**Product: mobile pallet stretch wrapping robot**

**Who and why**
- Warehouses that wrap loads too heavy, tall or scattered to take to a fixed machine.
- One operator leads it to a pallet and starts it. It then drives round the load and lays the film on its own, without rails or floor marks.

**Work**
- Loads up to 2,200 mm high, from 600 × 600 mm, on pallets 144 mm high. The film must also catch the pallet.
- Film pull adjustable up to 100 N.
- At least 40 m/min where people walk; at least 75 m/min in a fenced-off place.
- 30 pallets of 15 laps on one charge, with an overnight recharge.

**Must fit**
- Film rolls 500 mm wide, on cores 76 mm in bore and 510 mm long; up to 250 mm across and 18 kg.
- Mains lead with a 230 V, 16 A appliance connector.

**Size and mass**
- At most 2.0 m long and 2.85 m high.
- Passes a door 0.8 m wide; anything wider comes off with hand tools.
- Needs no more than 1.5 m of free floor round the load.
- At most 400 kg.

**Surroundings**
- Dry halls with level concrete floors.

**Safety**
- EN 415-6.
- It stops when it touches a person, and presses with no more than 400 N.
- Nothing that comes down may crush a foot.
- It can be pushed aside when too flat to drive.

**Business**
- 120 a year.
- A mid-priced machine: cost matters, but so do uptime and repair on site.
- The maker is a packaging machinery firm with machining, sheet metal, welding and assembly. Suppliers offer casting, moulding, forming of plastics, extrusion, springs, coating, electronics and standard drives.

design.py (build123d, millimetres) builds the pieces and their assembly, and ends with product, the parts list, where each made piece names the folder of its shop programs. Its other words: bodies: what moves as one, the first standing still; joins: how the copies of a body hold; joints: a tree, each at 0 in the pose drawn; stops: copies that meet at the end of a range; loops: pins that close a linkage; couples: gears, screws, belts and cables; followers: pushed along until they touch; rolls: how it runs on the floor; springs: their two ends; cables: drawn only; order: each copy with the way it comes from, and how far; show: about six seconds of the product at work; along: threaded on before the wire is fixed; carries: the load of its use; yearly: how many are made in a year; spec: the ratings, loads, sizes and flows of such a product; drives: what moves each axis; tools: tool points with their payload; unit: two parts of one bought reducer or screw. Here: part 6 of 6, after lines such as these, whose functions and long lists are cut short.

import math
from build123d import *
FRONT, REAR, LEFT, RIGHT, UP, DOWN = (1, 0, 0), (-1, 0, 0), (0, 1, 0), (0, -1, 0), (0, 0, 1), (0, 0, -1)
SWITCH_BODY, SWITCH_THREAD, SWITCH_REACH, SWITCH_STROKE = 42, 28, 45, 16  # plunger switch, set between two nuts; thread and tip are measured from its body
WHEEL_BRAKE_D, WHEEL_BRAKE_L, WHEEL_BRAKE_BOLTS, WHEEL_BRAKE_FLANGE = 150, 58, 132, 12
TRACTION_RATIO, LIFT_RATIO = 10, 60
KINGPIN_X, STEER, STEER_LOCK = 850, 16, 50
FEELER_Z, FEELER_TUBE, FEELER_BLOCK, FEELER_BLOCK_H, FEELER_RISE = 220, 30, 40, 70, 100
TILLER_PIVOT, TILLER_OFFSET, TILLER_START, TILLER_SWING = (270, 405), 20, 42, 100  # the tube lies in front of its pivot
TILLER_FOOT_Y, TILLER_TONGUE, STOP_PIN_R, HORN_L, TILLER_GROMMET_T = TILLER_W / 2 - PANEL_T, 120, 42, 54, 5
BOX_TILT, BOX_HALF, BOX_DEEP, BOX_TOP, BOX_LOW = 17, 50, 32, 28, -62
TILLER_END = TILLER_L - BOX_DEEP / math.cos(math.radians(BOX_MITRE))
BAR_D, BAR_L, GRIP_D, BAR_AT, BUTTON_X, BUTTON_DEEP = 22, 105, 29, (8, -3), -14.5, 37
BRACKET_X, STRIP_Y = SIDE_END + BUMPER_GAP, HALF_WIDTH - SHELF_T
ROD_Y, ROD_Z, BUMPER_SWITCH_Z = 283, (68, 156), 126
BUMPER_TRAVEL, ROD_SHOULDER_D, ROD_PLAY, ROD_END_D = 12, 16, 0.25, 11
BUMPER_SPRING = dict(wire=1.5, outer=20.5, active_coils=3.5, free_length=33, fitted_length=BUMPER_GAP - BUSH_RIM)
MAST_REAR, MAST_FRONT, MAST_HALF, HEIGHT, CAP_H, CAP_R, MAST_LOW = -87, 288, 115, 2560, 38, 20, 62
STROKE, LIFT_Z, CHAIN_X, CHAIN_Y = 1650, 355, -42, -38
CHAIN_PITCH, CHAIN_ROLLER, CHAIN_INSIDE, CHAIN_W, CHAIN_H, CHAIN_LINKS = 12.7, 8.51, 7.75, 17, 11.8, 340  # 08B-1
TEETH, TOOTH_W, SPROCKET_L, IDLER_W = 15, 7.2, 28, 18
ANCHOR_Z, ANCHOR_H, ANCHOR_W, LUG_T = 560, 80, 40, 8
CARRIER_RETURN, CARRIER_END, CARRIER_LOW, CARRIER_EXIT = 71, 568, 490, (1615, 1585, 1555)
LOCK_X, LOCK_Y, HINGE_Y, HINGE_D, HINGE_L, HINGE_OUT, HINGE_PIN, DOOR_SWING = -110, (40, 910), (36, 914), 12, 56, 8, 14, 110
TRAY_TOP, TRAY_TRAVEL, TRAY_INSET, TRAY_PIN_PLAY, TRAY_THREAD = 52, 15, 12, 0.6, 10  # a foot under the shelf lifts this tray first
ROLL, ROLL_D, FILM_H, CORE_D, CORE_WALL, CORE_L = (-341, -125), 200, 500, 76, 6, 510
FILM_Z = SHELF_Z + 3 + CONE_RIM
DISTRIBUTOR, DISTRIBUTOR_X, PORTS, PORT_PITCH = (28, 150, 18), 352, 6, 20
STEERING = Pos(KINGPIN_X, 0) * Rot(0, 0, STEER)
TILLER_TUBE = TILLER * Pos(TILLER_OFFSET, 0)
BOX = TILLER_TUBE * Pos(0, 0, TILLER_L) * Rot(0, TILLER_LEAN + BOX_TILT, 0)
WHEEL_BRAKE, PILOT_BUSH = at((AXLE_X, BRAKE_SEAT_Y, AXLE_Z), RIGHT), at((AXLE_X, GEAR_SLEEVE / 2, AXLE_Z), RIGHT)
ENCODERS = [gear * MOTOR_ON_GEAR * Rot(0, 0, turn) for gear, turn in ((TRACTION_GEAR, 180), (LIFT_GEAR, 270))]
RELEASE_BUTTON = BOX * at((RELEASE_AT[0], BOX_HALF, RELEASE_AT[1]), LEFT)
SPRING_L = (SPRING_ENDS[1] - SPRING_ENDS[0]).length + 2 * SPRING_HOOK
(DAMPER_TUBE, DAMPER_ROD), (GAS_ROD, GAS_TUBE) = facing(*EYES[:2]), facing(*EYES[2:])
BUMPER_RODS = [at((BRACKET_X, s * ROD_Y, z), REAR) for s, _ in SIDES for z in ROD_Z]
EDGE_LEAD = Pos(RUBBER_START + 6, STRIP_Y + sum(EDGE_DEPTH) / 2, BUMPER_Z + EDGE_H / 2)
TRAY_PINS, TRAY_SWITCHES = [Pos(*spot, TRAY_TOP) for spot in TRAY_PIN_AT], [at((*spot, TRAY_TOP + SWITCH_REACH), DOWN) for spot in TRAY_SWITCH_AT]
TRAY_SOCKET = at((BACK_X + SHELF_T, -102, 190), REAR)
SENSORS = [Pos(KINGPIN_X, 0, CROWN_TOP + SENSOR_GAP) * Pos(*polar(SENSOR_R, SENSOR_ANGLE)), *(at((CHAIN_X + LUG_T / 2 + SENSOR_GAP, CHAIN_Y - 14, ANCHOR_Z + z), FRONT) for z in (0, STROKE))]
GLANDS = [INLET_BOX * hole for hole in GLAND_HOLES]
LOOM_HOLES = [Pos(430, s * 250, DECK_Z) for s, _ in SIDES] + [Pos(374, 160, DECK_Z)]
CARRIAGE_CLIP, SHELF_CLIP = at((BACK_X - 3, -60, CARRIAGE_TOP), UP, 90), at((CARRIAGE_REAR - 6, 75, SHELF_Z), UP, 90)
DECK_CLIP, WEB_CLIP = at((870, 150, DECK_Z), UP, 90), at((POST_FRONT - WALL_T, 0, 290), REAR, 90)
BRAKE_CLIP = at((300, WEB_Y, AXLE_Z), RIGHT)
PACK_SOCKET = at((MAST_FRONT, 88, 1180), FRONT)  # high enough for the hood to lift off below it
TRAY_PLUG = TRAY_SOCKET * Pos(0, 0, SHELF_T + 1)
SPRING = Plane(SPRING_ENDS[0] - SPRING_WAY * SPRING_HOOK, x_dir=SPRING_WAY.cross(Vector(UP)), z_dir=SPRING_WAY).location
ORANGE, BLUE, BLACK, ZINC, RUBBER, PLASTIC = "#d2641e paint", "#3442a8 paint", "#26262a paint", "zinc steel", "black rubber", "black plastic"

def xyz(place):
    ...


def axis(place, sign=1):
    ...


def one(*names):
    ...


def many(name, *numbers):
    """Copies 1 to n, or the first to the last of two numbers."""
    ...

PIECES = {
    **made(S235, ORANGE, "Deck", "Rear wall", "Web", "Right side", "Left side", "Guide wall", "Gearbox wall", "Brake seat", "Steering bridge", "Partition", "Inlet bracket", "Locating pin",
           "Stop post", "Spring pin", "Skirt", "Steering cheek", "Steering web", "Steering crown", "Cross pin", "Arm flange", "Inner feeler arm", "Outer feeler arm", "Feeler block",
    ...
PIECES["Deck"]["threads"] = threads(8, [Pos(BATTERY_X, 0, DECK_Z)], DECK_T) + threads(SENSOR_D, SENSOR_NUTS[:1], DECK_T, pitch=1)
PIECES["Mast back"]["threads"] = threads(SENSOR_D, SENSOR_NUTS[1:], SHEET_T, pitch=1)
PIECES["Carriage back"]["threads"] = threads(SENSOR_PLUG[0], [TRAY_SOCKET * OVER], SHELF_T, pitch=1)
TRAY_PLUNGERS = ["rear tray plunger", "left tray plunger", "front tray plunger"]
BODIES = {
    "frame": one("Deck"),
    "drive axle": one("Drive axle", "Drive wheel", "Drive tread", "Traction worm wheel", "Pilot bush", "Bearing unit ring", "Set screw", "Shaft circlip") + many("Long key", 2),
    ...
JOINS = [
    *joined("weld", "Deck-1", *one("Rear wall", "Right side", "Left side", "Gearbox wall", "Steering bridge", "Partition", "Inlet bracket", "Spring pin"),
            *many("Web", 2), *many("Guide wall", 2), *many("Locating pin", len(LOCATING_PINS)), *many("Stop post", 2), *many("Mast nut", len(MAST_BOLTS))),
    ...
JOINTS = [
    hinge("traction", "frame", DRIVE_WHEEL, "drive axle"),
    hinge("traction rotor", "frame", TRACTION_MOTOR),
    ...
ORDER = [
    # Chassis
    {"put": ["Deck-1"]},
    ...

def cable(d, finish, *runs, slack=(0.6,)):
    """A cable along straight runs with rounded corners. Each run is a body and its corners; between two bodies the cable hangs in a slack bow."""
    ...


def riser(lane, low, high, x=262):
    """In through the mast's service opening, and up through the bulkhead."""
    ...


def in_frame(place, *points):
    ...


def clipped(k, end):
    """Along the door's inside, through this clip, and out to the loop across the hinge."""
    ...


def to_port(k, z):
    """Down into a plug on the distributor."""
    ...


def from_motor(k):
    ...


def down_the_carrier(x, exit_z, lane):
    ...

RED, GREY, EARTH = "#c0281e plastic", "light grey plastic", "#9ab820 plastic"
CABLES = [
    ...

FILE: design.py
    cable(4, GREY, ("frame", (405, 120, 415), (405, 120, 560), *riser(66, 560, 900), (228, 88, 930), (228, 88, 973))),  # charger's interlock
    cable(7, RUBBER, ("frame", (400, -150, 410), (400, -150, 520), *riser(-30, 520, 835), (45, 71, 895), (45, 71, 958))),  # converter to breaker, with earth
    cable(5, RUBBER, ("frame", (430, -20, 410), (430, -20, 440), (430, 38, 440), (430, 38, 394))),  # switched 24 V and 0 V to the control fuse and its minus bar
    cable(3, EARTH, ("frame", *in_frame(GLANDS[1], (0, 0, -32), (0, 0, 42)), (847.3, -150, 365), (847.3, -150, 346))),  # mains earth to the chassis
    cable(5, RUBBER, ("frame", (446, 38, 394), (446, 38, 470), (390, 56, 500), *riser(56, 500, 880), (220, 88, 920), (220, 88, 973))),  # control fuse to the terminal row
    cable(5, RUBBER, ("frame", *in_frame(PACK_SOCKET, (4, 0, -20), (4, 0, -68)), (220, 92, 1028))),  # terminal row to the pack socket and back
    cable(5, RUBBER, ("frame", (45, 71, 1042), (45, 71, 1080), (89, 71, 1080), (89, 71, 1039))),  # breaker to contactor
    cable(5, RUBBER, ("frame", (75, 55, 962), (75, 55, 925), (14, 55, 925), (14, 55, 1170), (60, 55, 1210), (60, 55, 1249))),  # contactor to traction inverter
    cable(5, RUBBER, ("frame", (100, 70, 1249), (100, 70, 1205), (172, 70, 1205), (172, 70, 1249))),  # on to the lift inverter
    cable(10, RUBBER, ("frame", *from_motor(0), (255, 0, 520), (255, 0, 800), (80, -5, 860), (80, -5, 1160), (90, 20, 1249))),  # traction motor, with earth and the cores of its brake and the brake's switch
    cable(10, RUBBER, ("frame", *from_motor(1), (215, 12, 667), (215, 12, 1249))),  # lift motor, likewise
    cable(5, GREY, ("frame", (48, 85, 1249), (48, 85, 1150), (120, 85, 1120), (120, 85, 1050))),  # the traction brake's cores on to the safety relay
    cable(5, GREY, ("frame", (180, 88, 1249), (180, 88, 1150), (154, 88, 1120), (154, 88, 1050))),  # and the lift brake's
    cable(5, GREY, ("frame", *in_frame(WHEEL_BRAKE, (WHEEL_BRAKE_D / 2, 0, 35), (100, 0, 35)), *in_frame(BRAKE_CLIP, (-50, 0, 4), (35, 0, 4)), *in_frame(LOOM_HOLES[2], (0, 0, -90), (0, 0, 290)),
                    (345, 42, 480), *riser(42, 480, 800), (164, 60, 880), (164, 60, 951))),  # wheel brake and its switch
    cable(5, GREY, ("frame", *in_frame(ENCODERS[0], (60, 0, -3.5), (85, 0, -3.5)), (250, 55, 182), (250, 55, 440), (245, 28, 480), (245, 28, 790), (152, 56, 860), (152, 56, 951))),  # traction encoder
    cable(5, GREY, ("frame", *in_frame(ENCODERS[1], (53, 0, -3.5), (72, 0, -3.5)), (119, 70, 445), (119, 70, 640), (228, 45, 680), (228, 45, 770), (112, 56, 850), (112, 56, 951))),  # lift encoder
    cable(5, GREY, ("frame", (130, 55, 1050), (130, 55, 1170), (104, 40, 1205), (104, 40, 1249))),  # safety relay to the traction inverter: safe torque off and directions
    cable(5, GREY, ("frame", (150, 55, 1050), (150, 55, 1170), (168, 40, 1205), (168, 40, 1249))),  # and to the lift inverter's
    cable(5, GREY, ("frame", (20, 43, 1660), (198, 43, 1660), (198, 43, 1391))),  # buzzer, on two cores of the board's cable
    cable(5, GREY, ("frame", (80, 88, 1039), (80, 88, 1075), (110, 88, 1075), (110, 88, 1050))),  # safety relay to the contactor's coil and mirror contact
    cable(7, GREY, ("frame", (140, 72, 1050), (140, 72, 1085), (184, 72, 1085), (184, 72, 1028))),  # terminal row to safety relay
    cable(5, GREY, ("door", (136, -78, 1130), (136, -60, 1130), *clipped(0, (232, -55, 1130))), ("frame", (232, 35, 900), (137, 35, 900), (137, 35, 951))),  # stop button
    cable(4, GREY, ("door", (136, -78, 1220), (136, -60, 1220), *clipped(1, (236, -60, 1220))), ("frame", (240, 48, 915), (137, 48, 915), (137, 48, 951))),  # reset button
    cable(8, GREY, ("door", (136, -94, 1325), (136, -60, 1325), *clipped(2, (236, -60, 1285))), ("frame", (252, 80, 1110), (196, 80, 1110), (196, 80, 1028))),  # board's supply, inputs and film brake
    cable(5, GREY, ("door", (136, -94, 1569), (136, -62, 1569), *clipped(3, (236, -60, 1610))), ("frame", (245, 40, 1450), (215, 40, 1450), (215, 40, 1391))),  # board to lift inverter: speeds and ready contacts
    cable(5, GREY, ("door", (116, -94, 1569), (116, -62, 1569), *clipped(6, (236, -60, 1635))), ("frame", (266, -20, 1490), (266, -20, 1170), (163, -25, 1130), (163, 40, 1095), (163, 40, 1050))),  # board to safety relay
    cable(5, GREY, ("frame", (175, 40, 1391), (175, 40, 1430), (97, 40, 1430), (97, 40, 1391))),  # on to the traction inverter
    cable(3, EARTH, ("frame", (175, 88, 973), (175, 88, 940), (130, 98.3, 890), (130, 98.3, 846))),  # earth to its screw on the cabinet plate
    cable(7, GREY, ("frame", *to_port(2, 500)[::-1], *riser(-15, 500, 860), (204, 76, 920), (204, 76, 973))),  # distributor to the terminal row
    *[cable(5, GREY, ("frame", (BRACKET_X - SWITCH_REACH - SWITCH_BODY, s * ROD_Y, BUMPER_SWITCH_Z), (430, s * ROD_Y, BUMPER_SWITCH_Z), (430, s * 250, BUMPER_SWITCH_Z), (430, s * 250, 215),
                      (DISTRIBUTOR_X, s * 250, 215), (DISTRIBUTOR_X, s * 100, 215), (DISTRIBUTOR_X, s * 100, 280), *to_port(k, 280))) for s, k in ((-1, 0), (1, 5))],  # bumper switches
    cable(4, GREY, ("bumper", *in_frame(EDGE_LEAD, (0, 0, 0), (0, 0, 60), (0, -62, 60), (0, -62, 100))),
          ("frame", (505, 215, 330), (505, 215, 455), (DISTRIBUTOR_X, 215, 455), *to_port(4, 455))),  # safety edge
    cable(4, GREY, ("frame", (*xyz(SENSORS[0])[:2], 202), (*xyz(SENSORS[0])[:2], 235), (915, -90, 255), (890, -200, 255), (490, -200, 255), (490, -200, 445), (DISTRIBUTOR_X, -200, 445),
                    *to_port(1, 445))),  # steering sensor
    cable(4, GREY, ("frame", (24, -52, ANCHOR_Z), (42, -52, ANCHOR_Z), (70, -85, 600), (205, -60, 660), (205, -60, 830), (188, 76, 920), (188, 76, 973))),  # lower lift sensor
    cable(4, GREY, ("frame", (24, -52, ANCHOR_Z + STROKE), (120, -52, ANCHOR_Z + STROKE), (265, 60, 1800), (265, 60, 1080), (238, 74, 1065), (238, 74, 1028))),  # upper lift sensor
    cable(5, GREY, ("frame", *to_port(3, 445)[::-1], (DISTRIBUTOR_X, 200, 445), (490, 200, 445), (490, 200, 243), (835, 200, 243), *in_frame(DECK_CLIP, (45, 0, 4), (-40, 0, 4)),
                    (870, 110, 380), (KINGPIN_X, 0, 380), (KINGPIN_X, 0, 320)),
          ("steering", *in_frame(STEERING, (0, 0, 150), (0, 0, 113), (215, 0, 113), (250, 0, 150), (250, 0, 250), *in_frame(WEB_CLIP, (25, 0, 4), (-45, 0, 4)), (301, 0, 348))),
          ("tiller", *in_frame(TILLER_TUBE, (0, 0, TILLER_START), (0, 0, TILLER_START + TILLER_GROMMET_T), (0, 0, TILLER_END + 8)), *in_frame(BOX, (12, -16, -35), (BUTTON_X, -16, -42), (BUTTON_X, -16, BOX_TOP - BUTTON_DEEP))),
          slack=(0, -0.3)),  # tiller's buttons
    cable(4, GREY, ("tiller", *in_frame(BOX, *[(BUTTON_X - 4, y, z) for y, z in ((-16, BOX_TOP - BUTTON_DEEP), (-16, -30), (16, -30), (16, BOX_TOP - BUTTON_DEEP))]))),  # from one button to the other
    cable(4, GREY, ("tiller", *in_frame(RELEASE_BUTTON, (0, 0, -BUTTON_DEEP), (0, 0, -BUTTON_DEEP - 12)), *in_frame(BOX, (-7, -16, -30), (BUTTON_X + 5, -16, BOX_TOP - BUTTON_DEEP)))),  # release button, to the end of the tiller's cable
    cable(5, GREY, ("carriage", *in_frame(TRAY_SWITCHES[0], (0, 8, -SWITCH_BODY), (0, 8, -65), (45, 20, -65), (70, 70, -45)), *in_frame(TRAY_PLUG, (0, 68, 18), (0, 33, 18)))),  # tray switches to their plug
    cable(4, GREY, ("carriage", *in_frame(TRAY_SWITCHES[1], (0, 0, -SWITCH_BODY), (0, 0, -65), (-28, -8, -65), (-28, -8, 3), (-7, 22, 3)), *in_frame(SHELF_CLIP, (45, -1, 4), (20, 0, 8), (-35, 0, 8)),
                    *in_frame(TRAY_SWITCHES[0], (40, -8, -70), (0, -8, -70), (0, -8, -SWITCH_BODY)))),  # from one to the next, under the film
    cable(4, GREY, ("carriage", *in_frame(TRAY_SWITCHES[2], (0, 0, -SWITCH_BODY), (0, 0, -90)), *in_frame(TRAY_SOCKET, (25, 0, -19), (7, 0, -4)))),  # and the front one to the socket
    *[cable(5, GREY, fixed, (*moving, *end), slack=(0,)) for (fixed, moving), end in (
        (down_the_carrier(-66, CARRIER_EXIT[0], 218), ((-66, CARRIER_RETURN, 713), (-151, CARRIER_RETURN, 713), (-151, 195, 713), (-151, 195, 670), (-188, 157, 670))),  # film brake
        (down_the_carrier(-50, CARRIER_EXIT[2], 226), ((-50, CARRIER_RETURN, 700), (-107.5, CARRIER_RETURN, 700), (-107.5, 150, 700), (-107.5, 175, 708), (-107.5, 195, 708))),
        (down_the_carrier(-58, CARRIER_EXIT[1], 210), ((-58, CARRIER_RETURN, 725), (-150, 50, 725), *in_frame(CARRIAGE_CLIP, (40, 0, 8), (-42, 0, 8)),
                                                       *in_frame(TRAY_SOCKET, (0, -508, -30), (0, 0, -30), (0, 0, -8)))))],  # tray switches
]

product = {
    "name": "Mobile pallet stretch wrapping robot",
    "yearly": 120,
    "pieces": PIECES,
    "bodies": BODIES,
    "joins": JOINS,
    "joints": JOINTS,
    "stops": [
        {"joint": "steering", "at": -STEER_LOCK - STEER, "between": ["Steering crown-1", "Stop rubber-1"]},
        {"joint": "steering", "at": STEER_LOCK - STEER, "between": ["Steering crown-1", "Stop rubber-2"]},
        *[{"joint": "tiller", "at": end, "between": ["Tiller foot-1", "Cross pin-1"]} for end in (0, TILLER_SWING)],
        {"joint": "feeler height", "at": 0, "between": ["Feeler circlip-2", "Feeler block-1"]},
        {"joint": "feeler height", "at": FEELER_RISE, "between": ["Feeler axle-1", "Feeler block-1"]},
        {"joint": "bumper", "at": 0, "between": ["Rod circlip-1", "Bumper bush-5"]},
        {"joint": "bumper", "at": BUMPER_TRAVEL, "between": ["Bumper rod-1", "Bumper bush-1"]},
        {"joint": "trip tray", "at": 0, "between": ["Tray circlip-1", "Shelf-1"]},
        {"joint": "trip tray", "at": TRAY_TRAVEL, "between": ["Tray pin-1", "Shelf-1"]},
        {"joint": "door", "at": DOOR_SWING, "between": ["Door-1", "Pin leaf-1"]},
        {"joint": "lift", "at": 0, "between": ["Chain lug-1", "Buffer-1"]},
        {"joint": "lift", "at": STROKE, "between": ["Chain lug-1", "Buffer-2"]},
    ],
    "loops": [{"between": [body, "steering"], "at": xyz(eye), "axis": axis(eye)} for body, eye in (("damper rod", DAMPER_ROD), ("gas spring rod", GAS_ROD))],
    "couples": [
        {"follows": "traction rotor", "drive": "traction", "ratio": TRACTION_RATIO, "between": ["Traction rotor-1", "Traction worm wheel-1"], "unit": True},
        {"follows": "lift shaft", "drive": "lift", "ratio": 360 / TEETH / CHAIN_PITCH, "between": ["Sprocket-1", "Chain lug-1"], "belt": "Chain-1"},
        {"follows": "lift rotor", "drive": "lift shaft", "ratio": LIFT_RATIO, "between": ["Lift rotor-1", "Lift worm wheel-1"], "unit": True},
        {"follows": "idler", "drive": "lift shaft", "between": ["Idler-1", "Sprocket-1"], "belt": "Chain-1"},
    ],
    "followers": [{"joint": joint, "between": [f"Switch plunger-{k}", other], "toward": -1}
                  for k, (joint, other) in enumerate(zip(("right plunger", "left plunger", *TRAY_PLUNGERS), one("Right bumper bracket", "Left bumper bracket") + one("Trip tray") * 3), 1)],
    "springs": [
        {"copy": "Steering spring-1", "from": ["frame", xyz(SPRING)], "to": ["steering", xyz(SPRING * Pos(0, 0, SPRING_L))]},
        *[{"copy": copy, "from": ["bumper", xyz(place)], "to": ["frame", xyz(place * Pos(0, 0, BUMPER_SPRING["fitted_length"]))]} for copy, place in zip(many("Bumper spring", 4), BUMPER_RODS)],
    ],
    "rolls": {"along": list(FRONT), "driven_by": "traction",
              "wheels": [["traction", "Drive tread-1"], ["idle wheel", "Idle tread-1"], ["right front wheel", "Front tread-1"], ["left front wheel", "Front tread-2"]]},
    "drives": [
        {"joint": "traction", "by": ["Traction motor-1", "Traction rotor-1"], "rated": 22, "peak": 33, "speed": 822, "brake": True},  # 86 m/min
        {"joint": "lift", "by": ["Lift motor-1", "Lift rotor-1"], "rated": 1370, "peak": 2050, "speed": 71, "brake": True},  # 4.3 m/min at 50 Hz
    ],
    "tools": [{"on": "Spindle-1", "at": [*ROLL, FILM_Z + CORE_L / 2], "payload_kg": 18}],
    "carries": [{"on": ["Spindle washer-1"], "newtons": 180}],
    "cables": CABLES,
    "order": ORDER,
    "show": [
        {"move": {"traction": 200, "steering": -STEER, "lift": 500, "film roll": 200, "brake roller": -500, "feeler wheel": -150}, "seconds": 1.5},
        {"move": {"traction": 420, "steering": 25, "lift": STROKE, "film roll": 420, "brake roller": -1050, "feeler wheel": -320}, "seconds": 2.5},
        {"move": {"traction": 620, "steering": 0, "lift": 0, "film roll": 620, "brake roller": -1550, "feeler wheel": -480}, "seconds": 2.5},
    ],
    "spec": {"size": [1850, None, HEIGHT], "grams": 350000, "volts": 24,
             "work": [{"drive": "lift", "by": "motor", "out": "lift", "travel": STROKE, "newtons": 180, "rated": 1370}]},
}
